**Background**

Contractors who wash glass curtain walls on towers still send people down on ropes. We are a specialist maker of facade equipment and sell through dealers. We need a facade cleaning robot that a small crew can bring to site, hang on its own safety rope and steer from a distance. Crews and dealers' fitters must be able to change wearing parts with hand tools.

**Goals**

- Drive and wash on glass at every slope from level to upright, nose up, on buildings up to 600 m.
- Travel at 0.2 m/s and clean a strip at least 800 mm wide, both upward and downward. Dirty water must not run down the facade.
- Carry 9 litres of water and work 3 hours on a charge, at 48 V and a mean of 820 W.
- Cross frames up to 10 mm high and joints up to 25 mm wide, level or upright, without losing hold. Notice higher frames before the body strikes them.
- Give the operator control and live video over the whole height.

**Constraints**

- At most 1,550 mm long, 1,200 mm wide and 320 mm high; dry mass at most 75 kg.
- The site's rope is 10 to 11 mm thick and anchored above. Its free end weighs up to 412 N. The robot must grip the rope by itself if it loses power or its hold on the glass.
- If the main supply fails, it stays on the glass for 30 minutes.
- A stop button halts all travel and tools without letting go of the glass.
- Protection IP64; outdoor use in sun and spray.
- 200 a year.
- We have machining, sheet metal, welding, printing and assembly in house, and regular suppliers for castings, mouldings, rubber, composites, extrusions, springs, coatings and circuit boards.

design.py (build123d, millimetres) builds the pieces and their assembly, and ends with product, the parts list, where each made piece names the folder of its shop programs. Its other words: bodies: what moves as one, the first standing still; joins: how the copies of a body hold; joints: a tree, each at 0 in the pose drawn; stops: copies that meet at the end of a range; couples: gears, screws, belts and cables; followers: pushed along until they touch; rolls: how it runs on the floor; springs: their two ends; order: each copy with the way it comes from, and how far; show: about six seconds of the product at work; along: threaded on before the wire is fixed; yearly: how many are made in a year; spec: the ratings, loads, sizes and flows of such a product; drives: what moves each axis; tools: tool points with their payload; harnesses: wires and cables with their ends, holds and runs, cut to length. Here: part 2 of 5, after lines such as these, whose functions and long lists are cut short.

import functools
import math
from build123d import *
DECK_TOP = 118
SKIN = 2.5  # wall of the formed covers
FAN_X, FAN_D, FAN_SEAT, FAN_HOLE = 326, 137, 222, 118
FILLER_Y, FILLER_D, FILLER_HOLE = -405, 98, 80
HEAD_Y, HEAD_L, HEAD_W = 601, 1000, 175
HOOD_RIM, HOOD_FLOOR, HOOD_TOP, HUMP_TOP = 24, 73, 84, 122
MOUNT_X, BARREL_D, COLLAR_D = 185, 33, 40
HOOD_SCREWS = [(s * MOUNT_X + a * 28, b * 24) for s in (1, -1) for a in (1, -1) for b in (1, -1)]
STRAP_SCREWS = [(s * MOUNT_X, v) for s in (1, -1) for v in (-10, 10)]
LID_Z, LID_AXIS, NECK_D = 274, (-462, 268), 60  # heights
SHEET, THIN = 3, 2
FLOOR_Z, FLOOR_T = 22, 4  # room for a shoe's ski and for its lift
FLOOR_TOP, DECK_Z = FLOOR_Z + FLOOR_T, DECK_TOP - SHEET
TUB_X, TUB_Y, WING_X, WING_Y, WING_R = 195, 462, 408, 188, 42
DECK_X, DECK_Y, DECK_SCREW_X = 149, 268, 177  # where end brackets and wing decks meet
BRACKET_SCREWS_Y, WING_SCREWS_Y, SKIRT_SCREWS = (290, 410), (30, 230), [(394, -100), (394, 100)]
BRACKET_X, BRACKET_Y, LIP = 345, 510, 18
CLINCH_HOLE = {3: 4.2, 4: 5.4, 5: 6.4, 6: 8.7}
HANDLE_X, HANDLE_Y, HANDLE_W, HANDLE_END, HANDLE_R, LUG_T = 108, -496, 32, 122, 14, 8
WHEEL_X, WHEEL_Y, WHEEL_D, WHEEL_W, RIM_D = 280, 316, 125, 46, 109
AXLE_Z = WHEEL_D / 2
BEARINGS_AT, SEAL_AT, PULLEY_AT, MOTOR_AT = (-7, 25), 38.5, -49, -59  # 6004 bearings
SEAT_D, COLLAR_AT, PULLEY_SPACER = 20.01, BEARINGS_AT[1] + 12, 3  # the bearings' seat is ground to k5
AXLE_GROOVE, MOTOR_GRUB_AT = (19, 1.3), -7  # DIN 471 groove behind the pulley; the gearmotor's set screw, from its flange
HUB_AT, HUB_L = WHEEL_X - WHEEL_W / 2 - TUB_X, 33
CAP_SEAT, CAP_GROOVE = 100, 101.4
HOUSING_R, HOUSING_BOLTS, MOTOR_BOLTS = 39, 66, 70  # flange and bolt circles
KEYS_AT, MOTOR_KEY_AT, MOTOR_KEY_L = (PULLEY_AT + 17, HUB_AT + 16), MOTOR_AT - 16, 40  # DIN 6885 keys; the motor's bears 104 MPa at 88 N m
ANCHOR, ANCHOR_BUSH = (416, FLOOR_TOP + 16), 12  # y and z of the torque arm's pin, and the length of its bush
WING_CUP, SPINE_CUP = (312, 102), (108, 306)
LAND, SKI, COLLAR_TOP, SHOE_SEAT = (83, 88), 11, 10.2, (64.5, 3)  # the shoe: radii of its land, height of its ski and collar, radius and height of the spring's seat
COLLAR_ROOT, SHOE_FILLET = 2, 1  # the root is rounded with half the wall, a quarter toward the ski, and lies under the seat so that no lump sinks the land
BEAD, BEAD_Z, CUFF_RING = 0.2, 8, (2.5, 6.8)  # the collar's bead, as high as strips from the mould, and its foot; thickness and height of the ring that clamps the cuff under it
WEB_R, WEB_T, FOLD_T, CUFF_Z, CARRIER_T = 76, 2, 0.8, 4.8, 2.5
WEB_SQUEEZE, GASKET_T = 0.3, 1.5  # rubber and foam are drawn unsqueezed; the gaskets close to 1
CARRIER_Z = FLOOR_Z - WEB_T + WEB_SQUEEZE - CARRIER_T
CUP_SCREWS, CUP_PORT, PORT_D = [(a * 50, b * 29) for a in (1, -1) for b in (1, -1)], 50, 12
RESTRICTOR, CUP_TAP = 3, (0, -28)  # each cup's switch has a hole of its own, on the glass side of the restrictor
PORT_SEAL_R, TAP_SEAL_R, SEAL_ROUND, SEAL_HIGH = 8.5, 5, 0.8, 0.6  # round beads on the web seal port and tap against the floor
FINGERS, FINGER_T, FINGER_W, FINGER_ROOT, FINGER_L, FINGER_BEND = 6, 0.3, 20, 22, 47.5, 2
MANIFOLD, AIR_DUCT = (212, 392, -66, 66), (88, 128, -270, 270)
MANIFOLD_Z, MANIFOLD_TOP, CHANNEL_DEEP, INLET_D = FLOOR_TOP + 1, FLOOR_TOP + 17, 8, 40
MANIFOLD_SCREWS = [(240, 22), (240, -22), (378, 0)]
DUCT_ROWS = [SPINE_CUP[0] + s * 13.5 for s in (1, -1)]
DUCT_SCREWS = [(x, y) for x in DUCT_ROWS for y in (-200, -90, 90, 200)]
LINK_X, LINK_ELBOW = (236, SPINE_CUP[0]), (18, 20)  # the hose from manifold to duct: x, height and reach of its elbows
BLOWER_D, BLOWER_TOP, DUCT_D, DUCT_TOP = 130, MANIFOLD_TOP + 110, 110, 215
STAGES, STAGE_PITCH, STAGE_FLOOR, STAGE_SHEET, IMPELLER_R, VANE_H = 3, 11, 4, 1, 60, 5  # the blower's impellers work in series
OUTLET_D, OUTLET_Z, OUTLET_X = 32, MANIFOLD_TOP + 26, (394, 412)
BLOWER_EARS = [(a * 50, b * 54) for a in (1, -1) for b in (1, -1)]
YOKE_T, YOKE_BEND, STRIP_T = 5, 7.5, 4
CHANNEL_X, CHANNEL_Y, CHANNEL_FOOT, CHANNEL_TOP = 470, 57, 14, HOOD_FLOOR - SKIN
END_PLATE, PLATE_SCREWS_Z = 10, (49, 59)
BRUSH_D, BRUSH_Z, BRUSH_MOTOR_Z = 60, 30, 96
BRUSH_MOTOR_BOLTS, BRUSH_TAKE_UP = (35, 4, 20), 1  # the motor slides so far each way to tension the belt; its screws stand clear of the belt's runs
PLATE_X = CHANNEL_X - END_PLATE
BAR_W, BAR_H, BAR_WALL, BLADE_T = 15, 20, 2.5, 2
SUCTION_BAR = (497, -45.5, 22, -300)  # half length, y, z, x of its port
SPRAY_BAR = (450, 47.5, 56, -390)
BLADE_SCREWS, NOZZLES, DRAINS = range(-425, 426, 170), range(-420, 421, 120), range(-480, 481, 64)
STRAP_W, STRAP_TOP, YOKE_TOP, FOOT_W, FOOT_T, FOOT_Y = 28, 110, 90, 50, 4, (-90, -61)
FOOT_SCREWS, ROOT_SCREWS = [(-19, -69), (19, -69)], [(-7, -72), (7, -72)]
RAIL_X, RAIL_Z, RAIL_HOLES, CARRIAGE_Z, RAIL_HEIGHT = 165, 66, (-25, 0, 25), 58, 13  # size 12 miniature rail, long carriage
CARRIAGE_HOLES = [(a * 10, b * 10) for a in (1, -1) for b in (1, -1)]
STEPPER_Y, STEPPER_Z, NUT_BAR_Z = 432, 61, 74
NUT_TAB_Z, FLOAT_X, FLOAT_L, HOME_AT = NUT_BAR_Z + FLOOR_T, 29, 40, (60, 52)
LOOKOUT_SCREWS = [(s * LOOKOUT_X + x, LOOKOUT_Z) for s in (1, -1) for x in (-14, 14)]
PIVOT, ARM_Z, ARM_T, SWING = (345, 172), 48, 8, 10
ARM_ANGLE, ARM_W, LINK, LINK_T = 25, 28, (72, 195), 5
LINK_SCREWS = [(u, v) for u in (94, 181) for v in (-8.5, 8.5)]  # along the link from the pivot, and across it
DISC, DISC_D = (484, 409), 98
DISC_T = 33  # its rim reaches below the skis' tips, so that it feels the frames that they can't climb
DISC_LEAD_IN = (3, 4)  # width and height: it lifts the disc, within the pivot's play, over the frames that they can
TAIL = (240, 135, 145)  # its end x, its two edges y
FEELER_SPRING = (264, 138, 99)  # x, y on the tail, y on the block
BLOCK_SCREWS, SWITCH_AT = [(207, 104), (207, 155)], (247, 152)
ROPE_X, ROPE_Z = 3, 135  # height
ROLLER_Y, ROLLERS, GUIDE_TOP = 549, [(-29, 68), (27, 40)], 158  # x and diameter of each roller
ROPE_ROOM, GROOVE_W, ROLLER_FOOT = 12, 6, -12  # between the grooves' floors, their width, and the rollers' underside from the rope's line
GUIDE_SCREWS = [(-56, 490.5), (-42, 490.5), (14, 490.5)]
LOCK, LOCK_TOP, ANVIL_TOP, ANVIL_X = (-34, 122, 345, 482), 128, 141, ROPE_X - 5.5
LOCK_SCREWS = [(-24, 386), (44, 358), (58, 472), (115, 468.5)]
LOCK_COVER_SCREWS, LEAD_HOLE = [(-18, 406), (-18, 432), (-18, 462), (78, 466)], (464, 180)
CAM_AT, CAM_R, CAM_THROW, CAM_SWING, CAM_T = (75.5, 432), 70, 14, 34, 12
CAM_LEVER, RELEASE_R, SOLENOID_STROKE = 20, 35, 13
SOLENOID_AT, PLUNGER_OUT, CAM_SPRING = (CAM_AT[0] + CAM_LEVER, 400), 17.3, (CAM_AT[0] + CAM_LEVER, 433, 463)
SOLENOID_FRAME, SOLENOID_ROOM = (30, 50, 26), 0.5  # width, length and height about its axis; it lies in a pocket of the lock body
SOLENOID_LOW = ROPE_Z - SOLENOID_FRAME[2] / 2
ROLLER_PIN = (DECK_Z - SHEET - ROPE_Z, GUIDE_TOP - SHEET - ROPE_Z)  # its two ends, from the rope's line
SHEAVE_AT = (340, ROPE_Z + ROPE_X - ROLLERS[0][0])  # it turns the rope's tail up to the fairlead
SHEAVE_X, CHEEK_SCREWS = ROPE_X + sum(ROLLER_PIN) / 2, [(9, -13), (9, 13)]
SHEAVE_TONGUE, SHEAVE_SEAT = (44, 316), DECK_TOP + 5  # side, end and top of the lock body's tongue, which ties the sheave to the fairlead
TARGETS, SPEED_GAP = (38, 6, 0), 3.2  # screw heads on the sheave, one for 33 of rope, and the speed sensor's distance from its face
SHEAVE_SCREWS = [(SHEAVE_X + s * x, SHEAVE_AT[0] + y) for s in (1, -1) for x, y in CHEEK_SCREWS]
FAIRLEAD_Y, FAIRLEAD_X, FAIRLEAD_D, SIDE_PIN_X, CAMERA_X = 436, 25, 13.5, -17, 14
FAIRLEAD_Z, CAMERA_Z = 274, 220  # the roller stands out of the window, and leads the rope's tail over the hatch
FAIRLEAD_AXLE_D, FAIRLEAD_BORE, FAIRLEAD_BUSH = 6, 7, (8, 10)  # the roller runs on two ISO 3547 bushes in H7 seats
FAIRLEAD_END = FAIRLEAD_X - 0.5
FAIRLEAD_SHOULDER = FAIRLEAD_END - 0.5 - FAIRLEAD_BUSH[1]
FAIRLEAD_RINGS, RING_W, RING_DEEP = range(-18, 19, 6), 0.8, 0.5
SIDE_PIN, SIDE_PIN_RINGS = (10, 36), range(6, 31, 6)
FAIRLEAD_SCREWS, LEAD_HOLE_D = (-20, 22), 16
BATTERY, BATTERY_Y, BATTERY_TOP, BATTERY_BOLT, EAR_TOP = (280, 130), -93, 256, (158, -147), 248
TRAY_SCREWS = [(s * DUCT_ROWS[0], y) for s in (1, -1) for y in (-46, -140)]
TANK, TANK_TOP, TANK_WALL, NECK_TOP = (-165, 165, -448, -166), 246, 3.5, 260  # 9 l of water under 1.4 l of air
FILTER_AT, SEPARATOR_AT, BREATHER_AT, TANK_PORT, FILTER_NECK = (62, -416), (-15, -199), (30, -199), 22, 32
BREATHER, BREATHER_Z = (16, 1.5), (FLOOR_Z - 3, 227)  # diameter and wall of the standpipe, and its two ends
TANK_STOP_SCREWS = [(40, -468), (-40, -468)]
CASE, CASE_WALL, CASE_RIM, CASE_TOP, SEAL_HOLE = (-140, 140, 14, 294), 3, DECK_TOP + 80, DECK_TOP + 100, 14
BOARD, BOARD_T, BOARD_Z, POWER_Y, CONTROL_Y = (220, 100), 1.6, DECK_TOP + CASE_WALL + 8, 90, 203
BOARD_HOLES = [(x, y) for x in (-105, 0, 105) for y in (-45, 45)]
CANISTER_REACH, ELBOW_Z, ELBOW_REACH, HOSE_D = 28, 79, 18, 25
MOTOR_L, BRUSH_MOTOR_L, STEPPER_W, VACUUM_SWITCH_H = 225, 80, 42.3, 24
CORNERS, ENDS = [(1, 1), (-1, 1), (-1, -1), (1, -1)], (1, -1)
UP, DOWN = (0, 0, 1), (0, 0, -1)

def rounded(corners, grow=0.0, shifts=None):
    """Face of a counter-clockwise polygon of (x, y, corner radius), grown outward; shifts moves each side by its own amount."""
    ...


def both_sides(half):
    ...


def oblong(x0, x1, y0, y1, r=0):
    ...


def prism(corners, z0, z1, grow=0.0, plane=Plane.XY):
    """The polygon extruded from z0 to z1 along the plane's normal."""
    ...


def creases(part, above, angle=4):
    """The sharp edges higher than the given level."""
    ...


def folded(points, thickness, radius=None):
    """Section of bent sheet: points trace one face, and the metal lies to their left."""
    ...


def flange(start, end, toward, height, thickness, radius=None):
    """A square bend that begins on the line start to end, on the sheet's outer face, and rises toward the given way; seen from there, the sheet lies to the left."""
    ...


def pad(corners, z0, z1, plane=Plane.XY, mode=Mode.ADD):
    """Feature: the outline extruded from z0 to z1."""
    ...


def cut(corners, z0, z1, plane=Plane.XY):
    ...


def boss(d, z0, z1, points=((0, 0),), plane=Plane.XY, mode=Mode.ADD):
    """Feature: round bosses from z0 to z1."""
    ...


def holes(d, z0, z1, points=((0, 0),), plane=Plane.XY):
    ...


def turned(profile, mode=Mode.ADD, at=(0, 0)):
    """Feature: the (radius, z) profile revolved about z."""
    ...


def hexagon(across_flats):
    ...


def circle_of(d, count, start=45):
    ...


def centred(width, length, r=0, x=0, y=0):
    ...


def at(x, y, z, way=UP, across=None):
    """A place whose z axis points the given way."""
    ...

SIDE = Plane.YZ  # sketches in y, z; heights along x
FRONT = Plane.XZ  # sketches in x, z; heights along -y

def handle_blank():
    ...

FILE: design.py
def make_handle():
    with BuildPart() as handle:
        add(handle_blank())
        pad(both_sides([(HANDLE_END, -HANDLE_W / 2, HANDLE_R), (HANDLE_END, HANDLE_W / 2)]), -50, 0, FRONT, Mode.INTERSECT)
        holes(8, -16, 0, [(s * HANDLE_X, 0) for s in ENDS], FRONT)
    return handle.part


# ---------------------------------------------------------------- travel drive (z runs outward from the side wall's face)
def make_bearing_housing():
    clip, shoulder = BEARINGS_AT[0], COLLAR_AT
    with BuildPart() as housing:
        turned([(21.5, -12), (24.5, -12), (25, -11.5), (25, 0), (HOUSING_R, 0), (HOUSING_R, 7.5), (HOUSING_R - 0.5, 8), (26, 8), (26, 42), (22, 46), (17.8, 46), (17.5, 45.7), (17.5, shoulder), (21, shoulder), (21, -11.5)])
        holes(44.5, clip - 1.85, clip)  # DIN 472 groove
        holes(5, 0, 8, circle_of(HOUSING_BOLTS, 4))
    return housing.part


def ring(outside, inside, length):
    with BuildPart() as part:
        boss(outside, 0, length)
        holes(inside, 0, length)
    return part.part


def make_outer_spacer():
    return ring(41.8, 37, BEARINGS_AT[1] - BEARINGS_AT[0] - 12)


def make_inner_spacer():
    return ring(25, 20.2, BEARINGS_AT[1] - BEARINGS_AT[0] - 12)


def make_pulley_spacer():
    """It bears on the inner ring alone, and keeps the pulley's hub off the circlip's lugs"""
    return ring(25, 20.2, PULLEY_SPACER)


def axle_keyways(driven):
    """Station, width, length and floor height of each keyway."""
    return [(z, 6, 25, 6.5) for z in KEYS_AT] + [(MOTOR_KEY_AT, 6, MOTOR_KEY_L, 6.5)] * driven


def axle_blank(driven, seat_d=SEAT_D):
    seat, start, tip = seat_d / 2, BEARINGS_AT[0], HUB_AT + HUB_L - 1
    tail = MOTOR_KEY_AT - MOTOR_KEY_L / 2 - 3 if driven else PULLEY_AT - 4
    with BuildPart(mode=Mode.PRIVATE) as blank:
        turned([(0, tail), (9.5, tail), (9.99, tail + 0.5), (9.99, start - 0.5), (seat, start), (seat, COLLAR_AT), (12, COLLAR_AT), (12.5, COLLAR_AT + 1), (12.5, HUB_AT), (9.99, HUB_AT), (9.99, tip - 0.5), (9.5, tip), (0, tip)])
        holes(6, tip - 16, tip)
    return blank.part


def axle(driven):
    """Bearings, spacers and pulley lie between its collar and a circlip"""
    floor_r, low = AXLE_GROOVE[0] / 2, PULLEY_AT - AXLE_GROOVE[1]
    with BuildPart() as shaft:
        add(axle_blank(driven))
        turned(oblong(floor_r, floor_r + 2, low, PULLEY_AT), Mode.SUBTRACT)
        for z, width, length, floor in axle_keyways(driven):
            extrude(SIDE.offset(floor) * Pos(0, z) * rounded(centred(width, length, width / 2)), 8, (1, 0, 0), mode=Mode.SUBTRACT)
    return shaft.part


def make_drive_axle():
    return axle(True)


def make_belt_axle():
    return axle(False)


def make_wheel_hub():
    r, seat = RIM_D / 2, CAP_SEAT / 2
    with BuildPart() as hub:
        turned([(10.5, 0), (r, 0), (r, WHEEL_W), (seat + 0.5, WHEEL_W), (seat, WHEEL_W - 0.5), (seat, HUB_L), (10, HUB_L), (10, 0.5)])
        holes(CAP_GROOVE, WHEEL_W - 6, WHEEL_W - 3)
        holes(25, 0, HUB_L, circle_of(70, 7, 0))
        cut(oblong(0, 12.8, -3, 3), 0, HUB_L)  # DIN 6885 keyway
    return hub.part


def make_tyre():
    with BuildPart() as tyre:
        turned([(RIM_D / 2, 0), (WHEEL_D / 2, 0, 2), (WHEEL_D / 2, WHEEL_W, 2), (RIM_D / 2, WHEEL_W)])
    return tyre.part


def make_hub_cap():
    """Its bead snaps into the hub's groove"""
    r = CAP_SEAT / 2
    with BuildPart() as cap:
        turned([(0, 4), (20, 4, 150), (r - 1.8, 0), (r - 1.6, -7), (r - 0.5, -7), (r + 0.45, -4.4), (r + 0.45, -3.05), (r - 0.1, -3.05), (r - 0.05, 0), (RIM_D / 2 - 1, 0), (RIM_D / 2 - 1, 1.8), (20, 6.5, 150), (0, 6.5)])
    return cap.part


def post(d, seat, journal, length):
    """A pillar with a journal on its shoulder, tapped M5 from both ends."""
    r, top = journal / 2 - 0.02, seat + length
    with BuildPart() as part:
        turned([(0, 0), (d / 2, 0), (d / 2, seat), (r, seat), (r, top - 0.4), (r - 0.4, top), (0, top)])
        for z in (0, top - 10.5):
            holes(5, z, z + 10.5)
    return part.part


def make_torque_arm():
    """The gearmotor rides on its axle, and this arm alone keeps it from turning; x is up"""
    x, y = ANCHOR[1] - AXLE_Z, ANCHOR[0] - WHEEL_Y
    with BuildPart() as arm:
        pad([(-33, -31, 6), (33, -31, 6), (33, 33, 8), (x + 15, y - 16, 20), (x + 15, y + 15, 14), (x - 15, y + 15, 14), (x - 15, y - 16, 20), (-33, 33, 20)], 0, FLOOR_T)
        holes(50.2, 0, FLOOR_T)  # pilot of the 60 mm flange
        holes(5.5, 0, FLOOR_T, circle_of(MOTOR_BOLTS, 4))
        holes(20, 0, FLOOR_T, [(x, y)])
    return arm.part


# ---------------------------------------------------------------- suction
def finger_planes():
    return [FRONT.rotated((0, 0, 360 * k / FINGERS)) for k in range(FINGERS)]


def make_suction_shoe():
    """The ring that slides on the glass, at a friction of 0.2; its ski lifts it over a step of 10. The spring's fingers lie between ribs, and take its drag."""
    (inner, outer), (bore, seat), side = LAND, SHOE_SEAT, FINGER_W / 2 + 0.3
    ramp = SKI - 0.5  # the ski's tip is blunt
    with BuildPart() as shoe:
        turned([(bore, 1.2), (inner - 2.5, 1.2), (inner, 0), (outer, 0), (outer + ramp, ramp), (outer + ramp, SKI), (outer + SKI - 2.6, SKI), (outer + 0.3, COLLAR_ROOT + 0.3, SHOE_FILLET / 2),
                (outer, BEAD_Z), (outer + BEAD, BEAD_Z + BEAD), (outer + BEAD, COLLAR_TOP, 0.8), (outer - 2, COLLAR_TOP, 0.8),
                (outer - 2.1, COLLAR_ROOT, SHOE_FILLET), (inner + 1, COLLAR_ROOT, SHOE_FILLET), (inner - 0.5, seat, SHOE_FILLET), (bore, seat)])
        for plane in finger_planes():
            for s in ENDS:
                rib = [(s * side, seat), (s * (side + 1.3), seat), (s * (side + 1.2), seat + 3.5), (s * (side + 0.1), seat + 3.5)]
                pad(rib[::s], bore, bore + 4.5, Plane((0, 0, 0), -plane.z_dir, plane.x_dir))
    return shoe.part


def make_suction_diaphragm():
    """EPDM of 50 Shore A. Its fold rolls as the shoe floats 11 up and 6 down, which takes 6 N, and runs out at about 7 down; its cuff is clamped under the collar's bead.
    The fold lies just inside the land, so that only 50 N of a cup's 460 N bear on the shoe."""
    collar, crest, top, under, low, t = LAND[1] - 0.1, LAND[1] + BEAD - 0.1, COLLAR_TOP, FLOOR_Z - WEB_T, CUFF_Z + 0.3, FOLD_T
    with BuildPart() as diaphragm:
        turned([(0, under), (WEB_R, under, 0.5), (WEB_R + 0.2, low, 4.8), (collar - 1.95, low, 4), (collar - 1.9, top, 0.8), (crest, top, 0.8), (crest, BEAD_Z + BEAD), (collar, BEAD_Z), (collar, CUFF_Z),
                (collar + t, CUFF_Z), (collar + t, BEAD_Z - t / 2), (crest + t, BEAD_Z + BEAD - t / 2), (crest + t, top + t, 0.8 + t), (collar - 1.9 - t, top + t, 0.8 + t),
                (collar - 1.95 - t, low + t, 4 - t), (WEB_R + 0.2 + t, low + t, 4.8 - t), (WEB_R + t, FLOOR_Z, 1.3), (0, FLOOR_Z)])
        holes(4.5, under, FLOOR_Z, CUP_SCREWS + [(0, 0), CUP_TAP])
        holes(PORT_D, under, FLOOR_Z, [(0, -CUP_PORT)])
        for place, r in (((0, -CUP_PORT), PORT_SEAL_R), (CUP_TAP, TAP_SEAL_R)):
            with Locations((*place, FLOOR_Z + SEAL_HIGH - SEAL_ROUND)):
                Torus(r, SEAL_ROUND)
    return diaphragm.part


def make_suction_carrier():
    with BuildPart() as carrier:
        boss(2 * WEB_R - 1.5, 0, CARRIER_T)
        holes(4.5, 0, CARRIER_T, CUP_SCREWS + [(0, 0), CUP_TAP])
        holes(RESTRICTOR, 0, CARRIER_T, [(0, -CUP_PORT)])  # an open cup draws 0.8 l/s, and the blower keeps the others at 18 to 20 kPa
    return carrier.part


def make_shoe_spring():
    """Six fingers, bent 13 further than they sit, press the shoe on the glass with 18 N before there is any vacuum, and with 10 N when it is 6 down."""
    drop = CARRIER_Z - FINGER_T - SHOE_SEAT[1]
    slope = math.atan2(drop, FINGER_L)
    knee, tip = Vector(FINGER_ROOT, -FINGER_T), Vector(FINGER_ROOT + FINGER_L, -FINGER_T - drop)
    back = tip + Vector(math.sin(slope), math.cos(slope)) * FINGER_T
    finger = [(0, knee.Y), (knee.X, knee.Y, FINGER_BEND), (tip.X, tip.Y), (back.X, back.Y), (knee.X + FINGER_T * math.tan(slope / 2), 0, FINGER_BEND + FINGER_T), (0, 0)]
    with BuildPart() as spring:
        boss(2 * FINGER_ROOT - 2, -FINGER_T, 0)
        for plane in finger_planes():
            pad(finger, -FINGER_W / 2, FINGER_W / 2, plane)
        holes(4.5, -FINGER_T, 0)
    return spring.part


def air_channel():
    """A trunk from the blower's inlet to the elbow, with a cross branch to the wing's two cups."""
    x, reach = WING_CUP[0], WING_CUP[1] - CUP_PORT + 8
    half = [(FAN_X + 28, 25, 9), (x + 15, 25, 6), (x + 15, reach, 9), (x - 15, reach, 9), (x - 15, 14, 6), (LINK_X[0] - 14, 14, 9)]
    return half + [(x, -y, r) for x, y, r in half[::-1]]


def manifold_outline():
    x0, x1, _, y = MANIFOLD
    half = [(x1, y, 6), (FAN_X - 60, y, 6), (FAN_X - 60, 30, 8), (x0, 30, 6)]
    return half + [(x, -y, r) for x, y, r in half[::-1]]


def make_manifold():
    with BuildPart() as manifold:
        pad(manifold_outline(), MANIFOLD_Z, MANIFOLD_TOP)
        cut(air_channel(), MANIFOLD_Z, MANIFOLD_Z + CHANNEL_DEEP)
        holes(INLET_D, MANIFOLD_Z, MANIFOLD_TOP, [(FAN_X, 0)])
        holes(12, MANIFOLD_Z, MANIFOLD_TOP, [(LINK_X[0], 0)])  # M12 x 1.5
        holes(5, MANIFOLD_Z, MANIFOLD_TOP, MANIFOLD_SCREWS + [(FAN_X + x, y) for x, y in BLOWER_EARS])
    return manifold.part


def duct_channel():
    return centred(14, 2 * (SPINE_CUP[1] - CUP_PORT + 7), 7, SPINE_CUP[0])


def make_air_duct():
    """It joins the front and rear cup of one side, and carries the battery tray."""
    with BuildPart() as duct:
        pad(oblong(*AIR_DUCT, 6), MANIFOLD_Z, MANIFOLD_TOP)
        cut(duct_channel(), MANIFOLD_Z, MANIFOLD_Z + CHANNEL_DEEP)
        holes(12, MANIFOLD_Z, MANIFOLD_TOP, [(SPINE_CUP[0], 0)])  # M12 x 1.5
        holes(4, MANIFOLD_Z, MANIFOLD_TOP, DUCT_SCREWS)
        holes(5, MANIFOLD_Z, MANIFOLD_TOP, [(x, y) for x in DUCT_ROWS for _, y in TRAY_SCREWS[:2]])
    return duct.part


def make_duct_gasket():
    with BuildPart() as gasket:
        pad(oblong(*AIR_DUCT, 6), 0, GASKET_T)
        cut(duct_channel(), 0, GASKET_T)
        holes(4.5, 0, GASKET_T, DUCT_SCREWS)
    return gasket.part


def make_outlet_pipe():
    return ring(OUTLET_D, OUTLET_D - 4, OUTLET_X[1] - OUTLET_X[0])


def make_manifold_gasket():
    with BuildPart() as gasket:
        pad(manifold_outline(), 0, GASKET_T)
        cut(air_channel(), 0, GASKET_T)
        holes(5.5, 0, GASKET_T, MANIFOLD_SCREWS)
    return gasket.part


def make_blower_gasket():
    return ring(INLET_D + 40, INLET_D + 2, GASKET_T)


def make_exhaust_duct():
    return ring(DUCT_D, DUCT_D - 4, DUCT_TOP - BLOWER_TOP)


# ---------------------------------------------------------------- heads (+y points away from the body)
def make_head_channel():
    with BuildPart() as channel:
        pad(folded([(CHANNEL_Y, CHANNEL_FOOT), (CHANNEL_Y, CHANNEL_TOP), (-CHANNEL_Y, CHANNEL_TOP), (-CHANNEL_Y, CHANNEL_FOOT)], THIN), -CHANNEL_X, CHANNEL_X, SIDE)
        top = CHANNEL_TOP - THIN, CHANNEL_TOP
        for s in ENDS:
            cut(centred(2 * END_PLATE + 2, 58, 1, s * CHANNEL_X), *top)
        holes(CLINCH_HOLE[3], *top, HOOD_SCREWS)
        holes(CLINCH_HOLE[4], *top, STRAP_SCREWS)
        holes(13, *top, [(s * port, math.copysign(SUCTION_BAR[1], y)) for _, y, _, port in (SUCTION_BAR, SPRAY_BAR) for s in ENDS])
        holes(4.5, -CHANNEL_Y, CHANNEL_Y, [(s * (PLATE_X + END_PLATE / 2), z) for s in ENDS for z in PLATE_SCREWS_Z], FRONT)
        holes(4.5, 0, CHANNEL_Y, [(x, SUCTION_BAR[2]) for x in BLADE_SCREWS], FRONT)
        holes(CLINCH_HOLE[3], -CHANNEL_Y, 0, LOOKOUT_SCREWS, FRONT)
    return channel.part


def take_up_slot(d, x=0, y=0):
    return centred(d, d + 2 * BRUSH_TAKE_UP, d / 2, x, BRUSH_MOTOR_Z + y)


def motor_screw_slots():
    return [take_up_slot(3.4, x, y) for x, y in circle_of(*BRUSH_MOTOR_BOLTS)]


def make_end_plate():
    side, top = CHANNEL_Y - THIN, CHANNEL_TOP - THIN
    with BuildPart() as plate:
        pad(both_sides([(24, 12, 12), (31, 43.5, 5), (side, 43.5, 1), (side, top, 3), (21.5, top, 5), (21.5, BRUSH_MOTOR_Z + 22, 14)]), 0, END_PLATE)
        holes(28.02, 0, 8, [(0, BRUSH_Z)])  # 6001 seat, a sliding fit for retaining compound
        holes(23, 0, END_PLATE, [(0, BRUSH_Z)])
        cut(take_up_slot(25), 0, END_PLATE)  # gearmotor's pilot
        for slot in motor_screw_slots():
            cut(slot, 0, END_PLATE)
        for x in (-side, side - 10):
            holes(4, x, x + 10, [(z, END_PLATE / 2) for z in PLATE_SCREWS_Z], SIDE)
    return plate.part


def make_brush_stub():
    with BuildPart() as stub:
        turned([(0, -30), (5.5, -30), (6, -29), (6, 0), (8, 0), (8, 3), (6.005, 3), (6.005, 13), (5.5, 13.5), (3.99, 13.5), (3.99, 29.5), (3.5, 30), (0, 30)])
        holes(4, -6, 6, [(0, -7)], SIDE)
        cut(oblong(3.5, 5, -4, 4), 14, 30)  # flat for the pulley's set screw
    return stub.part


def bar(half, port):
    pad(centred(BAR_W, BAR_H), -half, half, SIDE)
    cut(centred(BAR_W - 2 * BAR_WALL, BAR_H - 2 * BAR_WALL), -half, half, SIDE)
    holes(8, 0, BAR_H, [(port, 0)])  # M8 x 1


def make_suction_bar():
    with BuildPart() as part:
        bar(SUCTION_BAR[0], SUCTION_BAR[3])
        holes(2, -BAR_H, 0, [(x, -3.5) for x in DRAINS])  # beside the blade that is the lower one on the wall
        holes(4.5, -BAR_W, BAR_W, [(x, 0) for x in BLADE_SCREWS], FRONT)
    return part.part


def make_spray_bar():
    with BuildPart() as part:
        bar(SPRAY_BAR[0], SPRAY_BAR[3])
        holes(5, -BAR_H, 0, [(x, 0) for x in NOZZLES])
    return part.part


def make_spray_bar_cap():
    with BuildPart() as cap:
        pad(centred(BAR_H, BAR_W, 1), 0, THIN)
    return cap.part


def make_notched_squeegee():
    """The leading blade; the pump draws air through its notches at 14 m/s, which carries the water in, upward too"""
    with BuildPart() as blade:
        add(make_squeegee())
        for x in DRAINS:
            cut(centred(2, 4, 0.5, x, -SUCTION_BAR[2]), -BLADE_T, BLADE_T)
    return blade.part


def make_squeegee_end():
    with BuildPart() as end:
        pad(oblong(-BAR_W / 2, BAR_W / 2, 0, SUCTION_BAR[2] - BAR_H / 2), -SHEET, 0)
    return end.part


def make_squeegee():
    with BuildPart() as blade:
        pad(oblong(-HEAD_L / 2, HEAD_L / 2, -SUCTION_BAR[2], BAR_H / 2), -BLADE_T / 2, BLADE_T / 2)
        holes(4.5, -BLADE_T, BLADE_T, [(x, 0) for x in BLADE_SCREWS])
    return blade.part


def make_clamp_strip():
    with BuildPart() as strip:
        pad(centred(2 * SUCTION_BAR[0], BAR_H, 2), -STRIP_T / 2, STRIP_T / 2)
        holes(4, -STRIP_T, STRIP_T, [(x, 0) for x in BLADE_SCREWS])
    return strip.part


def make_saddle():
    with BuildPart() as saddle:
        boss(COLLAR_D - 2 * SKIN, -20, 20, [(0, HOOD_FLOOR - 3 - CHANNEL_TOP)], SIDE)
        split(bisect_by=Plane.XY)
        holes(4.5, 0, COLLAR_D, [(0, v) for _, v in STRAP_SCREWS[:2]])
    return saddle.part


def make_strap():
    """Drawn from the side: x away from the body, y up."""
    root, under, seat = YOKE_TOP + FOOT_T, STRAP_TOP - 10, HOOD_FLOOR - 3
    with BuildPart() as strap:
        pad([(FOOT_Y[0], root), (-56, root), (-48, under, 6), (-16, under, 6), (-16, seat + 14), (16, seat + 14), (16, under, 6), (52, under, 6), (52, HOOD_FLOOR + 1), (60, HOOD_FLOOR + 1),
             (60, STRAP_TOP, 6), (-54, STRAP_TOP, 4), (FOOT_Y[0], root + 7)], -STRAP_W / 2, STRAP_W / 2)
        holes(COLLAR_D + 0.4, -STRAP_W, STRAP_W, [(0, seat)])
        holes(4.5, -STRAP_TOP, -seat, [(v, 0) for _, v in STRAP_SCREWS[:2]], FRONT)
        holes(4, -root - 7.5, -root, [(v, x) for x, v in ROOT_SCREWS], FRONT)
    return strap.part


def make_strap_cap():
    with BuildPart() as cap:
        pad(centred(14, 35, 7), 0, 1)
        holes(4.5, 0, 1, [(0, v) for _, v in STRAP_SCREWS[:2]])
    return cap.part


def make_strap_foot():
    with BuildPart() as foot:
        pad(oblong(-FOOT_W / 2, FOOT_W / 2, *FOOT_Y, 2), 0, FOOT_T)
        holes(4.5, 0, FOOT_T, FOOT_SCREWS)
        with Locations([at(x, y, 0, DOWN) for x, y in ROOT_SCREWS]):
            CounterSinkHole(2.25, 4.5, counter_sink_angle=90)
    return foot.part


def make_lift_yoke():
    back = TUB_Y + RAIL_HEIGHT - HEAD_Y
    low, high, end, nut = NUT_TAB_Z - YOKE_BEND, YOKE_TOP - YOKE_T - YOKE_BEND, MOUNT_X + FOOT_W / 2, STEPPER_Y - HEAD_Y
    with BuildPart() as yoke:
        pad(both_sides([(end, 36, 6), (end, high), (148, high, 4), (125, low, 10)]), -back - YOKE_T, -back, FRONT)
        add([flange((x - FOOT_W / 2, back, high), (x + FOOT_W / 2, back, high), (0, 1, 0), FOOT_Y[1] - back, YOKE_T, YOKE_BEND) for x in (MOUNT_X, -MOUNT_X)])
        add(flange((FLOAT_X + 7, back + YOKE_T, low), (-FLOAT_X - 7, back + YOKE_T, low), (0, -1, 0), back + YOKE_T - nut + 12, YOKE_T, YOKE_BEND))
        holes(4, high, YOKE_TOP, [(s * MOUNT_X + x, y) for s in ENDS for x, y in FOOT_SCREWS])
        cut(oblong(-15, 15, nut - 20, nut + 7, 4), low, YOKE_TOP)
        holes(3.4, -back - YOKE_T, -back, [(s * RAIL_X + x, CARRIAGE_Z + z) for s in ENDS for x, z in CARRIAGE_HOLES], FRONT)
        holes(5, low, YOKE_TOP, [(s * FLOAT_X, nut) for s in ENDS])
    return yoke.part


def make_nut_bar():
    """It lifts the yoke's tab, but pulls it down only through the two float springs"""
    with BuildPart() as part:
        pad(centred(2 * FLOAT_X + 16, 22, 4), 0, FLOOR_T)
        holes(10.5, 0, FLOOR_T)
        holes(6.5, 0, FLOOR_T, [(s * FLOAT_X, 0) for s in ENDS])
        holes(3.4, 0, FLOOR_T, [(s * 9.5, 0) for s in ENDS])
    return part.part


def make_float_spring():
    return ring(10, 7.4, FLOAT_L - FLOOR_T)


# ---------------------------------------------------------------- feelers (front right; origin on the pivot)
def on_link(along, across=0, r=0):
    sin, cos = math.sin(math.radians(ARM_ANGLE)), math.cos(math.radians(ARM_ANGLE))
    return along * sin + across * cos, along * cos - across * sin, r


def link_oblong(u0, u1, half, r):
    return [on_link(u0, -half, r), on_link(u0, half, r), on_link(u1, half, r), on_link(u1, -half, r)]

def make_feeler_root():
    half, t = ARM_W / 2, ARM_T / 2
    end, near, far, spring = TAIL[0] - PIVOT[0], TAIL[1] - PIVOT[1], TAIL[2] - PIVOT[1], FEELER_SPRING[0] - PIVOT[0]
    with BuildPart() as root:
        pad([(on_link(-34.3, half)[0], near, 8), on_link(108, half, 2), on_link(108, -half, 2), on_link(44, -half, 14), (-16, 33, 2), (-13, 0, 20), (-36, far, 10), (end, far, 2), (end, near)], -t, t)
        cut(link_oblong(33, 62, half - 4.5, 4), -t, t)
        cut(oblong(spring - 6, spring + 6, near - 1, FEELER_SPRING[1] - PIVOT[1]), -t, t)
        holes(14, -t, t)
        holes(4.5, -t, t, [on_link(*place)[:2] for place in LINK_SCREWS[:2]])
    return root.part


def make_feeler_link():
    with BuildPart() as link:
        pad(link_oblong(*LINK, ARM_W / 2, 12)[:2] + link_oblong(*LINK, ARM_W / 2, 1)[2:], -LINK_T / 2, LINK_T / 2)
        holes(4, -LINK_T, LINK_T, [on_link(*place)[:2] for place in LINK_SCREWS])
    return link.part


def make_feeler_head():
    half, t, x, y = ARM_W / 2, ARM_T / 2, DISC[0] - PIVOT[0], DISC[1] - PIVOT[1]
    throat, heel = on_link(251.5, half)[0], on_link(248, -half)
    with BuildPart() as head:
        pad([on_link(165, -half, 2), on_link(165, half, 2), (throat, y - 15, 5), (x + 15, y - 15, 15), (x + 15, y + 15, 15), (heel[0], y + 15, 6), heel], -t, t)
        cut([on_link(205, 4.5 - half, 1), on_link(205, half - 4.5, 1), on_link(249, half - 4.5, 4), on_link(240, 4.5 - half, 4)], -t, t)
        cut(oblong(x - 37, x + 4, y - 4, y + 4, 3.5), -t, t)
        holes(4, heel[0], x - 33, [(y, 0)], SIDE)
        holes(4.5, -t, t, [on_link(*place)[:2] for place in LINK_SCREWS[2:]])
    return head.part


def make_feeler_disc():
    r, (wide, high) = DISC_D / 2, DISC_LEAD_IN
    with BuildPart() as disc:
        turned([(6, DISC_T - 10), (r - 3.5, DISC_T - 10), (r - 3.5, 0), (r - wide, 0), (r, high), (r, DISC_T - 3, 2), (35, DISC_T - 3), (34, DISC_T - 1.5), (24, DISC_T - 1.5), (23, DISC_T), (6, DISC_T)])
    return disc.part


def make_disc_spindle():  # z = 0 under the feeler head
    with BuildPart() as spindle:
        turned([(0, -13), (9, -13), (9, -10.6), (5.96, -10.6), (5.96, -0.4), (5.56, 0), (3.9, 0), (3.9, ARM_T - 0.8), (3.5, ARM_T - 0.4), (0, ARM_T - 0.4)])
        holes(4, -3, ARM_T)
    return spindle.part


def make_feeler_post():
    return post(20, ARM_Z - ARM_T / 2 - 1 - FLOOR_TOP, 12, ARM_T + 1.1)  # 0.1 of play: the disc rises 1.5


def switch_screws():
    return [(SWITCH_AT[0] + s * 4.75, SWITCH_AT[1] + 2) for s in ENDS]


def make_right_feeler_block():
    """Both stops, the spring's seat and the switch's pad; a frame at the side swings the feeler inward"""
    swing = math.radians(SWING)
    stop = PIVOT[1] - (PIVOT[0] - TAIL[0]) * math.sin(swing) + (TAIL[1] - PIVOT[1]) * math.cos(swing)
    x, _, seat = FEELER_SPRING
    with BuildPart() as block:
        pad(oblong(199, 276, seat - 3, 163, 3), FLOOR_TOP, FLOOR_TOP + 6)
        pad(oblong(199, 215, seat - 3, 163, 3), FLOOR_TOP, FLOOR_TOP + 16)
        pad(oblong(x - 14, x + 12, seat - 3, seat + 6, 3), FLOOR_TOP, ARM_Z + 8)
        pad(oblong(262, 276, TAIL[2], TAIL[2] + 12, 3), FLOOR_TOP, ARM_Z + ARM_T / 2)
        pad(oblong(240, 254, seat - 3, stop, 3), FLOOR_TOP, ARM_Z + ARM_T / 2)
        pad(oblong(212, 258, TAIL[2] + 2, 163, 3), FLOOR_TOP, ARM_Z - 3.2)
        holes(11.6, -seat - 7, -seat, [(x, ARM_Z)], FRONT)
        holes(10, FLOOR_TOP, FLOOR_TOP + 6, [(WING_CUP[0] + u, WING_CUP[1] + v) for u, v in CUP_SCREWS if u < 0 < v])  # clears a carrier nut
        holes(3.2, FLOOR_TOP, FLOOR_TOP + 13, BLOCK_SCREWS)
        holes(1.7, ARM_Z - 12, ARM_Z, switch_screws())
    return block.part


def make_left_feeler_block():
    with BuildPart() as block:
        mirror(make_right_feeler_block(), Plane.YZ)
    return block.part


def make_feeler_spring():
    return ring(11, 8.6, FEELER_SPRING[1] - FEELER_SPRING[2])


# ---------------------------------------------------------------- rope guide, lock and fairlead
def guide_cheek():
    (big, _), (small, _) = ROLLERS
    edge = BRACKET_Y + 1 + 2 * SHEET
    return [(-65, edge), (-45, edge), (big, ROLLER_Y - 9, 4), (-14, edge), (6, edge), (big + 18, ROLLER_Y - 6, 3), (small - 12, ROLLER_Y - 6, 4), (small - 6, ROLLER_Y - 10, 5), (small + 10, ROLLER_Y - 10, 10),
            (small + 10, ROLLER_Y + 10, 10), (small - 6, ROLLER_Y + 10, 5), (small - 12, ROLLER_Y + 6, 4), (big + 15, ROLLER_Y + 6, 4), (big + 8, ROLLER_Y + 14, 10), (big - 9, ROLLER_Y + 14, 12)]


def make_guide_bracket():
    web, top = BRACKET_Y + 1, (GUIDE_TOP - SHEET, GUIDE_TOP)
    with BuildPart() as bracket:
        pad(folded([(LOCK[3], DECK_Z - SHEET), (web + SHEET, DECK_Z - SHEET), (web + SHEET, top[0]), (web + 2 * SHEET, top[0])], SHEET), -68, 22, SIDE)
        pad(guide_cheek(), *top)
        holes(5.5, *top, [(x, ROLLER_Y) for x, _ in ROLLERS])
        holes(ROPE_ROOM + 5, -web - SHEET, -web, [(ROPE_X, ROPE_Z)], FRONT)
        holes(5.5, DECK_Z - SHEET, DECK_Z, GUIDE_SCREWS)
    return bracket.part


def make_guide_cheek():
    """With it each roller's pin is held at both ends, and the rope loads the cheeks in their plane"""
    outline = guide_cheek()
    with BuildPart() as cheek:
        pad(oblong(-68, 22, LOCK[3], outline[0][1], 2), 0, SHEET)
        pad(outline, 0, SHEET)
        holes(5.5, 0, SHEET, GUIDE_SCREWS + [(x, ROLLER_Y) for x, _ in ROLLERS])
    return cheek.part


def make_sheave_cheek():
    face, high = (ROLLER_PIN[1] - ROLLER_PIN[0]) / 2 + SHEET, SHEAVE_AT[1] - SHEAVE_SEAT
    with BuildPart() as cheek:
        pad(folded([(0.5, 0), (face, 0), (face, high + 10)], SHEET), -20, 20, FRONT)
        holes(5.5, 0, face, [(0, high)], SIDE)
        holes(8, 0, face, [(0, high - TARGETS[0] / 2)], SIDE)  # M8 x 1
        holes(5.5, 0, SHEET, CHEEK_SCREWS)
    return cheek.part


def groove_depth(x, d):
    """Each groove is as deep as brings the rope on the line of bush and lock"""
    return d / 2 - abs(x - ROPE_X) + ROPE_ROOM / 2


def rope_roller(x, d, targets=()):
    """z = 0 on the rope's line."""
    r, deep, half = d / 2, groove_depth(x, d), GROOVE_W / 2
    with BuildPart() as roller:
        turned([(6, ROLLER_FOOT), (r, ROLLER_FOOT), (r, -half - deep), (r - deep, -half), (r - deep, half), (r, half + deep), (r, 18.5), (r - 1, 19.5), (6, 19.5)])
        if targets:
            holes(4, ROLLER_FOOT, ROLLER_FOOT + 10, targets)
    return roller.part


def make_large_rope_roller():
    return rope_roller(*ROLLERS[0], circle_of(*TARGETS))


def make_small_rope_roller():
    return rope_roller(*ROLLERS[1])


def make_roller_pin():
    low, top = ROLLER_PIN
    with BuildPart() as pin:
        turned([(0, low), (9, low), (9, ROLLER_FOOT - 0.1), (5.96, ROLLER_FOOT - 0.1), (5.96, top - 0.4), (5.56, top), (0, top)])
        for z in (low, top - 12):
            holes(5, z, z + 12)
    return pin.part


def on_lever(along, across=0, r=0):
    """From the cam's pivot, with the cam shut."""
    point = Vector(along, across).rotate(Axis.Z, -CAM_SWING / 2)
    return point.X, point.Y, r


def make_lock_body():
    (x0, x1, back, front), (x, _, seat), (side, end), half = LOCK, CAM_SPRING, SHEAVE_TONGUE, SOLENOID_FRAME[0] / 2 + SOLENOID_ROOM
    edge = [(x1, back, 4), (x1, 475.5, 4), (86, 475.5, 4), (80, front, 4), (x0, front, 4)]
    with BuildPart() as body:
        pad([(x0, end, 4), (side, end, 4), (side, back, 4), *edge], DECK_TOP, SHEAVE_SEAT)
        pad([(x0, 376, 4), (34, 376, 6), (34, back, 4), *edge], SHEAVE_SEAT, LOCK_TOP)
        cut(oblong(SOLENOID_AT[0] - half, SOLENOID_AT[0] + half, back - 4, SOLENOID_AT[1] + 4, 3.2), SOLENOID_LOW - SOLENOID_ROOM, LOCK_TOP)
        pad(oblong(x0, ANVIL_X, 396, front, 4), LOCK_TOP, ANVIL_TOP)
        holes(7, LOCK_TOP, ANVIL_TOP, [(ANVIL_X + 2.6, CAM_AT[1] - CAM_THROW + 6 * k) for k in range(-2, 3)])  # the anvil's serrations
        pad(oblong(ROPE_X + 9, 32, 470, front, 2), LOCK_TOP, ANVIL_TOP)
        pad([(70, seat - 5, 3), (x - 9, seat - 5, 1), (x - 9, seat, 3.2), (x + 9, seat, 3.2), (x + 9, seat - 5, 1), (x + 12, seat - 5, 1), (x + 12, seat + 9, 3), (70, seat + 9, 3)], LOCK_TOP, ANVIL_TOP)  # spring wall
        pad([(CAM_AT[0] + u, CAM_AT[1] + v, r) for u, v, r in (on_lever(*corner) for corner in oblong(32, 44, -17, -7, 2))], LOCK_TOP, ANVIL_TOP)  # without a rope the cam stops here, clear of the plunger
        holes(5, ANVIL_TOP - 11, ANVIL_TOP, LOCK_COVER_SCREWS)
        holes(6.6, DECK_TOP, LOCK_TOP, LOCK_SCREWS)
        holes(5.5, DECK_TOP, SHEAVE_SEAT, SHEAVE_SCREWS)
        holes(8, DECK_TOP, LOCK_TOP, [CAM_AT])
        holes(4, DECK_TOP, LOCK_TOP, solenoid_screws())
        holes(4, -front, 8 - front, [(x, ROPE_Z) for x in FAIRLEAD_SCREWS], FRONT)
    return body.part


def make_lock_cover():
    """It keeps rope and spring in, and ties the pivot's upper end to the anvil"""
    side, top, front = CAM_SPRING[0] + 7, ANVIL_TOP + SHEET, LOCK[3] - 0.5
    with BuildPart() as cover:
        pad([(LOCK[0] - 2, 396, 3), (30, 396, 20), (side, 416, 6), (side, 472, 3), (70, front, 10), (LOCK[0] - 2, front, 3)], ANVIL_TOP, top)
        holes(5.5, ANVIL_TOP, top, LOCK_COVER_SCREWS)
        holes(11, ANVIL_TOP, top, LOCK_SCREWS[2:3])
        holes(10, ANVIL_TOP, top, [CAM_AT])
    return cover.part


def solenoid_screws():
    return [(SOLENOID_AT[0] - 23, SOLENOID_AT[1] - y) for y in (22, 44)]


def make_rope_cam():
    """A toothed sector that meets the rope 11 degrees behind its pivot, so that a friction of 0.2 draws it in: a fall of 2 kN clamps with 4.
    Its lever lies between spring and solenoid, and carries the pin that opens it by hand"""
    centre = Vector(on_lever(0, -CAM_THROW))
    face = [centre + Vector(r, 0).rotate(Axis.Z, angle + lead) for angle in range(140, 189, 3) for r, lead in ((CAM_R - 1.2, 0), (CAM_R, 2.2), (CAM_R, 2.6))]
    seat = CAM_SPRING[1] - CAM_AT[1]
    with BuildPart() as cam:
        pad([(0, 12)] + [(p.X, p.Y) for p in face] + [(0, -12)], 0, CAM_T)
        boss(24, 0, CAM_T)
        pad([on_lever(0, -7), on_lever(RELEASE_R + 7, -7, 2), on_lever(RELEASE_R + 7, 7, 4), (CAM_LEVER + 9, seat + 3, 1), (CAM_LEVER + 6.5, seat), (0, seat)], 0, CAM_T)
        cut([(-22, -6, 4), (-22, 8, 4), (-54, 17, 6), (-58, -12, 6)], 0, CAM_T)
        holes(10.2, 0, CAM_T)
        holes(5, 0, CAM_T, [on_lever(RELEASE_R)[:2]])
    return cam.part


def make_cam_spring():
    return ring(11, 9.2, CAM_SPRING[2] - CAM_SPRING[1])


def make_fairlead_bracket():
    """Its two horns carry the roller up through the nose window"""
    face, half, low, high, back = LOCK[3] + THIN, FAIRLEAD_X - THIN, ANVIL_TOP + SHEET, CAMERA_Z + 10, FAIRLEAD_Y - 9
    horn = [(back, high), (FAIRLEAD_Y + 26, high), (FAIRLEAD_Y + 4, FAIRLEAD_Z + 6, 5), (FAIRLEAD_Y - 6, FAIRLEAD_Z + 6, 5)]
    with BuildPart() as bracket:
        pad(both_sides([(half + 6, LOCK_TOP - 5, 2), (half + 6, ANVIL_TOP, 2), (half, ANVIL_TOP, 1), (half, high)]), -face, -LOCK[3], FRONT)
        add([flange(*[(s * half, face, z) for z in (low, high)][::s], (0, -1, 0), face - back, THIN) for s in ENDS])
        for x in (FAIRLEAD_X, -FAIRLEAD_X - THIN):
            pad(horn, x, x + THIN, SIDE)
        holes(ROPE_ROOM + 4, -face, -LOCK[3], [(ROPE_X, ROPE_Z)], FRONT)
        holes(4.5, -face, -LOCK[3], [(x, ROPE_Z) for x in FAIRLEAD_SCREWS] + [(SIDE_PIN_X, CAMERA_Z), (CAMERA_X, CAMERA_Z), (CAMERA_X, CAMERA_Z - 12)], FRONT)
        holes(LEAD_HOLE_D, -40, 0, [LEAD_HOLE], SIDE)
        holes(3.2, -40, 40, [(FAIRLEAD_Y, FAIRLEAD_Z)], SIDE)
    return bracket.part


def make_fairlead_roller():
    r, half, seat = FAIRLEAD_D / 2, FAIRLEAD_END, FAIRLEAD_BUSH[0] / 2
    end = [(r, half - 1), (r - 1, half), (seat + 0.5, half), (seat, half - 0.5), (seat, FAIRLEAD_SHOULDER), (FAIRLEAD_BORE / 2, FAIRLEAD_SHOULDER)]
    with BuildPart() as roller:
        turned(end + [(x, -z) for x, z in end[::-1]])
        for z in FAIRLEAD_RINGS:
            turned(centred(2 * RING_DEEP, RING_W, 0, r, z), Mode.SUBTRACT)
    return roller.part


def make_fairlead_pin():
    r, length = SIDE_PIN[0] / 2, SIDE_PIN[1]
    with BuildPart() as pin:
        turned([(0, 0), (r, 0), (r, length - 1), (r - 1, length), (0, length)])
        for z in SIDE_PIN_RINGS:
            turned(centred(2 * RING_DEEP, RING_W, 0, r, z), Mode.SUBTRACT)
        holes(4, 0, 10)
    return pin.part


# ---------------------------------------------------------------- battery tray, tank and boards
def make_battery_tray():
    x, y = BATTERY[0] / 2 + 0.5 - THIN, BATTERY[1] / 2 + 0.5 - THIN
    with BuildPart() as tray:
        pad(oblong(-x, x, -y, y), 0, THIN)
        for s in ENDS:
            add(flange((s * (x - 3), s * y, 0), (-s * (x - 3), s * y, 0), UP, 73, THIN))
            add(flange((s * x, -s * (y - 3), 0), (s * x, s * (y - 3), 0), UP, 24, THIN))
        holes(5.5, 0, THIN, [(sx, sy - BATTERY_Y) for sx, sy in TRAY_SCREWS])
        cut(centred(170, 96, 12), 0, THIN)
        for window in (centred(110, 28, 8, s * 62, 28) for s in ENDS):
            cut(window, -BATTERY[1], BATTERY[1], FRONT)
    return tray.part


def tank_form(grow):
    """A rounded box with a groove for its band and a neck, as it leaves the mould."""
    y, (_, side, rear, front) = -BRACKET_SCREWS_Y[0], TANK
    with BuildPart(mode=Mode.PRIVATE) as form:
        add(prism(both_sides([(side, rear, 60), (side, front, 36)]), DECK_TOP - grow, TANK_TOP + grow, grow))
        fillet(form.edges().filter_by(Plane.XY), 18 + grow)
        add(prism([(y - 13, TANK_TOP - 4), (y + 13, TANK_TOP - 4), (y + 27, TANK_TOP + 10), (y - 27, TANK_TOP + 10)], -200, 200, -grow, SIDE), mode=Mode.SUBTRACT)
        turned([(0, TANK_TOP - 20), (NECK_D / 2 + grow, TANK_TOP - 20), (NECK_D / 2 + grow, NECK_TOP + grow, 6 + grow), (0, NECK_TOP + grow)], at=(0, FILLER_Y))
        fillet([e for e in creases(form.part, TANK_TOP - 20) if e.center().Y < y - 40], 2 - grow)
    return form.part


def make_tank():
    with BuildPart() as tank:
        add(tank_form(0))
        add(tank_form(-TANK_WALL), mode=Mode.SUBTRACT)
        holes(NECK_D - 14, NECK_TOP - 6, NECK_TOP, [(0, FILLER_Y)])
        holes(TANK_PORT, DECK_TOP, DECK_TOP + 6, [FILTER_AT, SEPARATOR_AT, BREATHER_AT])
    return tank.part


def make_breather():
    """An open standpipe: its mouth lies in the tank's air at every slope from level to upright, and it lets air, and water beyond 9 l, out under the floor."""
    d, wall = BREATHER
    return ring(d, d - 2 * wall, BREATHER_Z[1] - BREATHER_Z[0])


def make_tank_stop():
    """On the wall the full tank stands on it."""
    with BuildPart() as stop:
        pad(folded([(TANK[2] - 27, DECK_TOP), (TANK[2] - 0.5, DECK_TOP), (TANK[2] - 0.5, DECK_TOP + 40)], SHEET), -60, 60, SIDE)
        holes(5.5, DECK_TOP, DECK_TOP + SHEET, TANK_STOP_SCREWS)
    return stop.part


def make_tank_band():
    side, top, foot = TANK[1] + 0.5, TANK_TOP - 4, DECK_SCREW_X + 9
    with BuildPart() as band:
        pad(folded([(-foot, DECK_TOP), (-side, DECK_TOP), (-side, top), (side, top), (side, DECK_TOP), (foot, DECK_TOP)], 1, 2), -12, 12, FRONT)
        holes(5.5, DECK_TOP, DECK_TOP + 1, [(s * DECK_SCREW_X, 0) for s in ENDS])
    return band.part


def bare_board():
    with BuildPart() as board:
        pad(centred(*BOARD), 0, BOARD_T)
        holes(3.2, 0, BOARD_T, BOARD_HOLES)
    return board.part


def make_power_board():
    return bare_board()


def make_control_board():
    return bare_board()


# ---------------------------------------------------------------- standard parts
HEADS = {"ISO7380": lambda d: (1.9 * d if d < 6 else 1.75 * d, 0.55 * d), "ISO4762": lambda d: (1.5 * d + 1, d), "ISO10642": lambda d: (2.24 * d, 0), "TAPPING": lambda d: (1.9 * d, 0.7 * d)}


@functools.cache
def screw(name):
    """The head bears on z = 0 and the shank points down."""
    standard, size = name.split()
    d, length = map(float, size.lstrip("M").split("x"))
    across, high = HEADS[standard](d)
    r = across / 2
    head = {"ISO10642": [(d / 2, d / 2 - r), (r, 0)], "ISO4762": [(d / 2, 0), (r, 0), (r, high)]}.get(standard, [(d / 2, 0), (r, 0), (r, 0.2 * high), (0.8 * r, 0.65 * high), (0.45 * r, high)])
    with BuildPart() as part:
        turned([(0, -length), (d / 2, -length), *head, (0, high)])
        cut(hexagon({3: 2, 4: 2.5, 5: 3, 6: 4, 8: 5}.get(d + (standard == "ISO4762"), 0.6 * d)), high - 0.4 * d, high)
    return part.part


def clinch_nut(d):
    across, high = {3: (6.3, 1.5), 4: (7.9, 2), 5: (8.7, 2), 6: (11, 4)}[d]
    with BuildPart() as part:
        turned([(d / 2, -0.9), (CLINCH_HOLE[d] / 2, -0.9), (CLINCH_HOLE[d] / 2, 0), (across / 2, 0), (across / 2, high), (d / 2, high)])
    return part.part


def nut(d, across_flats, high):
    with BuildPart() as part:
        pad(hexagon(across_flats), 0, high)
        holes(d, 0, high)
    return part.part


def rod(d, length, start=0):
    with BuildPart() as part:
        boss(d, start, start + length)
    return part.part


def key(width, length):
    with BuildPart() as part:
        pad(centred(width, length, width / 2), 0, width, SIDE)
    return part.part


def shoulder_screw(d, length, thread, thread_length):
    """ISO 7379; z = 0 at the shoulder's foot."""
    with BuildPart() as part:
        turned([(0, -thread_length), (thread / 2, -thread_length), (thread / 2, 0), (d / 2 - 0.02, 0), (d / 2 - 0.02, length), (0.8 * d, length), (0.8 * d, length + 0.7 * d), (0, length + 0.7 * d)])
        cut(hexagon(d / 2), length + 0.3 * d, length + d)
    return part.part


def wing_screw(d, length):
    with BuildPart() as part:
        turned([(0, -length), (d / 2, -length), (d / 2, 0), (d, 0), (0.8 * d, 1.1 * d), (0, 1.1 * d)])
        pad(both_sides([(0.6 * d, 0.2 * d), (2.2 * d, 1.2 * d, 0.4 * d), (1.8 * d, 2.4 * d, 0.4 * d), (0.4 * d, d)]), -d / 4, d / 4, FRONT)
    return part.part


def o_ring(bore, cord):
    with BuildPart() as part:
        Torus((bore + cord) / 2, cord / 2)
    return part.part


def outer_ring(outside, seal, width):
    """With balls and seals."""
    land = (outside + seal) / 4
    with BuildPart() as part:
        turned([(seal / 2 + 0.02, 0.3), (land, 0.3), (land, 0), (outside / 2, 0), (outside / 2, width), (land, width), (land, width - 0.3), (seal / 2 + 0.02, width - 0.3)])
    return part.part


def circlip():
    """DIN 472 42 x 1.75, seated."""
    eyes = [(18.3, s * 6.3) for s in ENDS]
    with BuildPart() as part:
        boss(44.5, 0, 1.75)
        holes(37.5, 0, 1.75, [(0.6, 0)])
        boss(6, 0, 1.75, eyes)
        boss(44.5, 0, 1.75, mode=Mode.INTERSECT)
        holes(2.5, 0, 1.75, eyes)
        cut(oblong(0, 25, -3.55, 3.55), 0, 1.75)
    return part.part


def shaft_circlip():
    """DIN 471 20 x 1.2, seated."""
    with BuildPart() as part:
        boss(23.2, 0, 1.2, [(-0.5, 0)])
        pad(oblong(8, 13.2, -5.6, 5.6, 1.5), 0, 1.2)
        holes(AXLE_GROOVE[0], 0, 1.2)
        holes(2, 0, 1.2, [(11, s * 3.7) for s in ENDS])
        cut(oblong(0, 15, -1.8, 1.8), 0, 1.2)
    return part.part


def flanged_bush():
    with BuildPart() as part:
        turned([(6.05, 0), (10, 0), (10, 1), (7.03, 1), (7.03, 9), (6.05, 9)])
    return part.part


def grommet(hole, bore, wall, lip=3, thick=2):
    r = hole / 2
    with BuildPart() as part:
        turned([(bore / 2, -thick, 1), (r + 3, -thick, 1), (r + 3, 0), (r, 0), (r, wall), (r + lip, wall), (r + lip, wall + thick, 1), (bore / 2, wall + thick, 1)])
    return part.part


def standoff():
    high = BOARD_Z - DECK_TOP - CASE_WALL
    with BuildPart() as part:
        pad(hexagon(5.5), 0, high)
        boss(3, -8, 0)
        holes(3, high - 6, high)
    return part.part


def hose_gland():
    with BuildPart() as part:
        pad(hexagon(36), 0, 7)
        turned([(0, -9), (12.5, -9), (12.5, 1), (16, 1), (16, 20, 3), (0, 20)])
        holes(19, -9, 20)
        holes(HOSE_D, 4, 20)
    return part.part


def htd_teeth(pitch, teeth):
    r, step = teeth * pitch / (2 * math.pi) - 0.115 * pitch, 360 / teeth
    return [circle_of(2 * rad, 1, step * (k + f))[0] for k in range(teeth) for f, rad in ((-0.34, r), (-0.22, r - 0.43 * pitch), (0.22, r - 0.43 * pitch), (0.34, r))]


def pulley(pitch, teeth, width, bore, hub, hub_length, keyed):
    """HTD pulley: the hub with its keyway or set screw from z = 0, then the flanged teeth."""
    end = hub_length + width + 2
    with BuildPart() as part:
        boss(hub, 0, hub_length)
        pad(htd_teeth(pitch, teeth), hub_length + 1, end - 1)
        for z in (hub_length, end - 1):
            boss(teeth * pitch / math.pi + min(0.77 * pitch, 4), z, z + 1)
        holes(bore, 0, end)
        if keyed:
            cut(oblong(0, 12.8, -3, 3), 0, end)
        else:
            holes(3, 0, hub, [(0, hub_length - 3)], SIDE)
    return part.part


def belt(pitch, teeth, centres, width):
    """Round two equal pulleys, the first at the origin and the second along +x."""
    r = teeth * pitch / (2 * math.pi)
    half = centres + math.pi * r

    def point(s, h):
        way, s = (1, s % half) if s % (2 * half) < half else (-1, s % half)
        turn = max(s - centres, 0) / r
        return centres / 2 + way * (min(s, centres) - centres / 2 + (r + h) * math.sin(turn)), -way * (r + h) * math.cos(turn)

    back = r + 0.23 * pitch
    with BuildPart() as part:
        pad(oblong(-back, centres + back, -back, back, back), -width / 2, width / 2)
        cut([point((k + f) * pitch, h * pitch) for k in range(round(2 * half / pitch)) for f, h in ((-0.3, -0.113), (-0.17, -0.5), (0.17, -0.5), (0.3, -0.113))], -width / 2, width / 2)
    return part.part


# ---------------------------------------------------------------- bought units
def travel_motor():
    """Gearbox, motor, brake and driver behind a 60 mm flange on z = 0."""
    with BuildPart() as part:
        pad(centred(60, 60, 5), -14, 0)
        boss(58, -78, -14)
        pad(centred(60, 60, 9), -180, -78)
        pad(centred(58, 58, 4), -MOTOR_L, -180)
        boss(50, 0, 3)
        holes(35.2, -44, 3)
        holes(44.2, -44, -35.9)
        holes(37, MOTOR_GRUB_AT - 4, MOTOR_GRUB_AT + 4)
        holes(6, 0, 30, [(0, MOTOR_GRUB_AT)], SIDE)  # a key reaches the hollow shaft's set screw here
        holes(5, -10, 0, circle_of(MOTOR_BOLTS, 4))
    return part.part


def travel_output():
    with BuildPart() as part:
        boss(35, -43.9, 6)
        boss(44, -43.9, -36)
        holes(20, -41, 6)
        cut(oblong(0, 12.8, -3, 3), -41, 6)
        holes(5, 0, 17.5, [(0, MOTOR_GRUB_AT)], SIDE)
    return part.part


def stage_floors():
    return [STAGE_FLOOR + k * STAGE_PITCH for k in range(STAGES)]


def blower():
    """Bypass blower: the wet working air enters below, passes three stages and leaves the last at the side. Above a bulkhead, the motor's own fan draws cooling air in at the slots and sends it up the duct."""
    r, top, spigot, out = BLOWER_D / 2, BLOWER_TOP - MANIFOLD_TOP, DUCT_D / 2 - 2.05, [(0, OUTLET_Z - MANIFOLD_TOP)]
    with BuildPart() as part:
        boss(16, 0, 1, BLOWER_EARS)
        pad(centred(118, 126, 9), 1, 4)
        holes(INLET_D, 1, 4)
        turned([(INLET_D / 2, 1), (r, 1), (r, top, 4), (spigot, top), (spigot, top + 12), (spigot - 2, top + 12), (spigot - 2, top - 2), (r - 2, top - 2, 2), (r - 2, 48), (36, 48), (36, 92, 8), (4.05, 92), (4.05, 46),
                (r - 2, 46), (r - 2, 4), (INLET_D / 2, 4)])
        boss(OUTLET_D - 4.1, r - 3, OUTLET_X[0] - FAN_X + 10, out, SIDE)
        holes(OUTLET_D - 7, r - 5, r + 20, out, SIDE)
        for low, high in zip(stage_floors(), stage_floors()[1:]):  # a shell over each lower stage; its return vanes are left undrawn
            turned([(r - 2, low), (r, low), (r, high), (INLET_D / 2, high), (INLET_D / 2, high - STAGE_SHEET), (r - 2, high - STAGE_SHEET)])
        with Locations((0, 0, 58)), PolarLocations(r, 6, 30):
            Box(10, 30, 8, mode=Mode.SUBTRACT)
        holes(5.5, 0, 4, BLOWER_EARS)
    return part.part


def impeller():
    with BuildPart() as part:
        turned([(0, STAGE_FLOOR + 1), (8, STAGE_FLOOR + 1), (8, 45.9), (4, 45.9), (4, 92.1), (12, 92.1), (12, 104), (0, 104)])
        for floor in stage_floors():
            disc = floor + 1 + VANE_H
            boss(2 * IMPELLER_R, disc, disc + STAGE_SHEET)
            with Locations((0, 0, disc - VANE_H / 2)), PolarLocations(IMPELLER_R - 18, 9):
                Box(40, 1.2, VANE_H, rotation=(0, 0, 35))
        with Locations((0, 0, 99)), PolarLocations(28, 7):
            Box(34, 12, 1.2, rotation=(30, 0, 0))
    return part.part
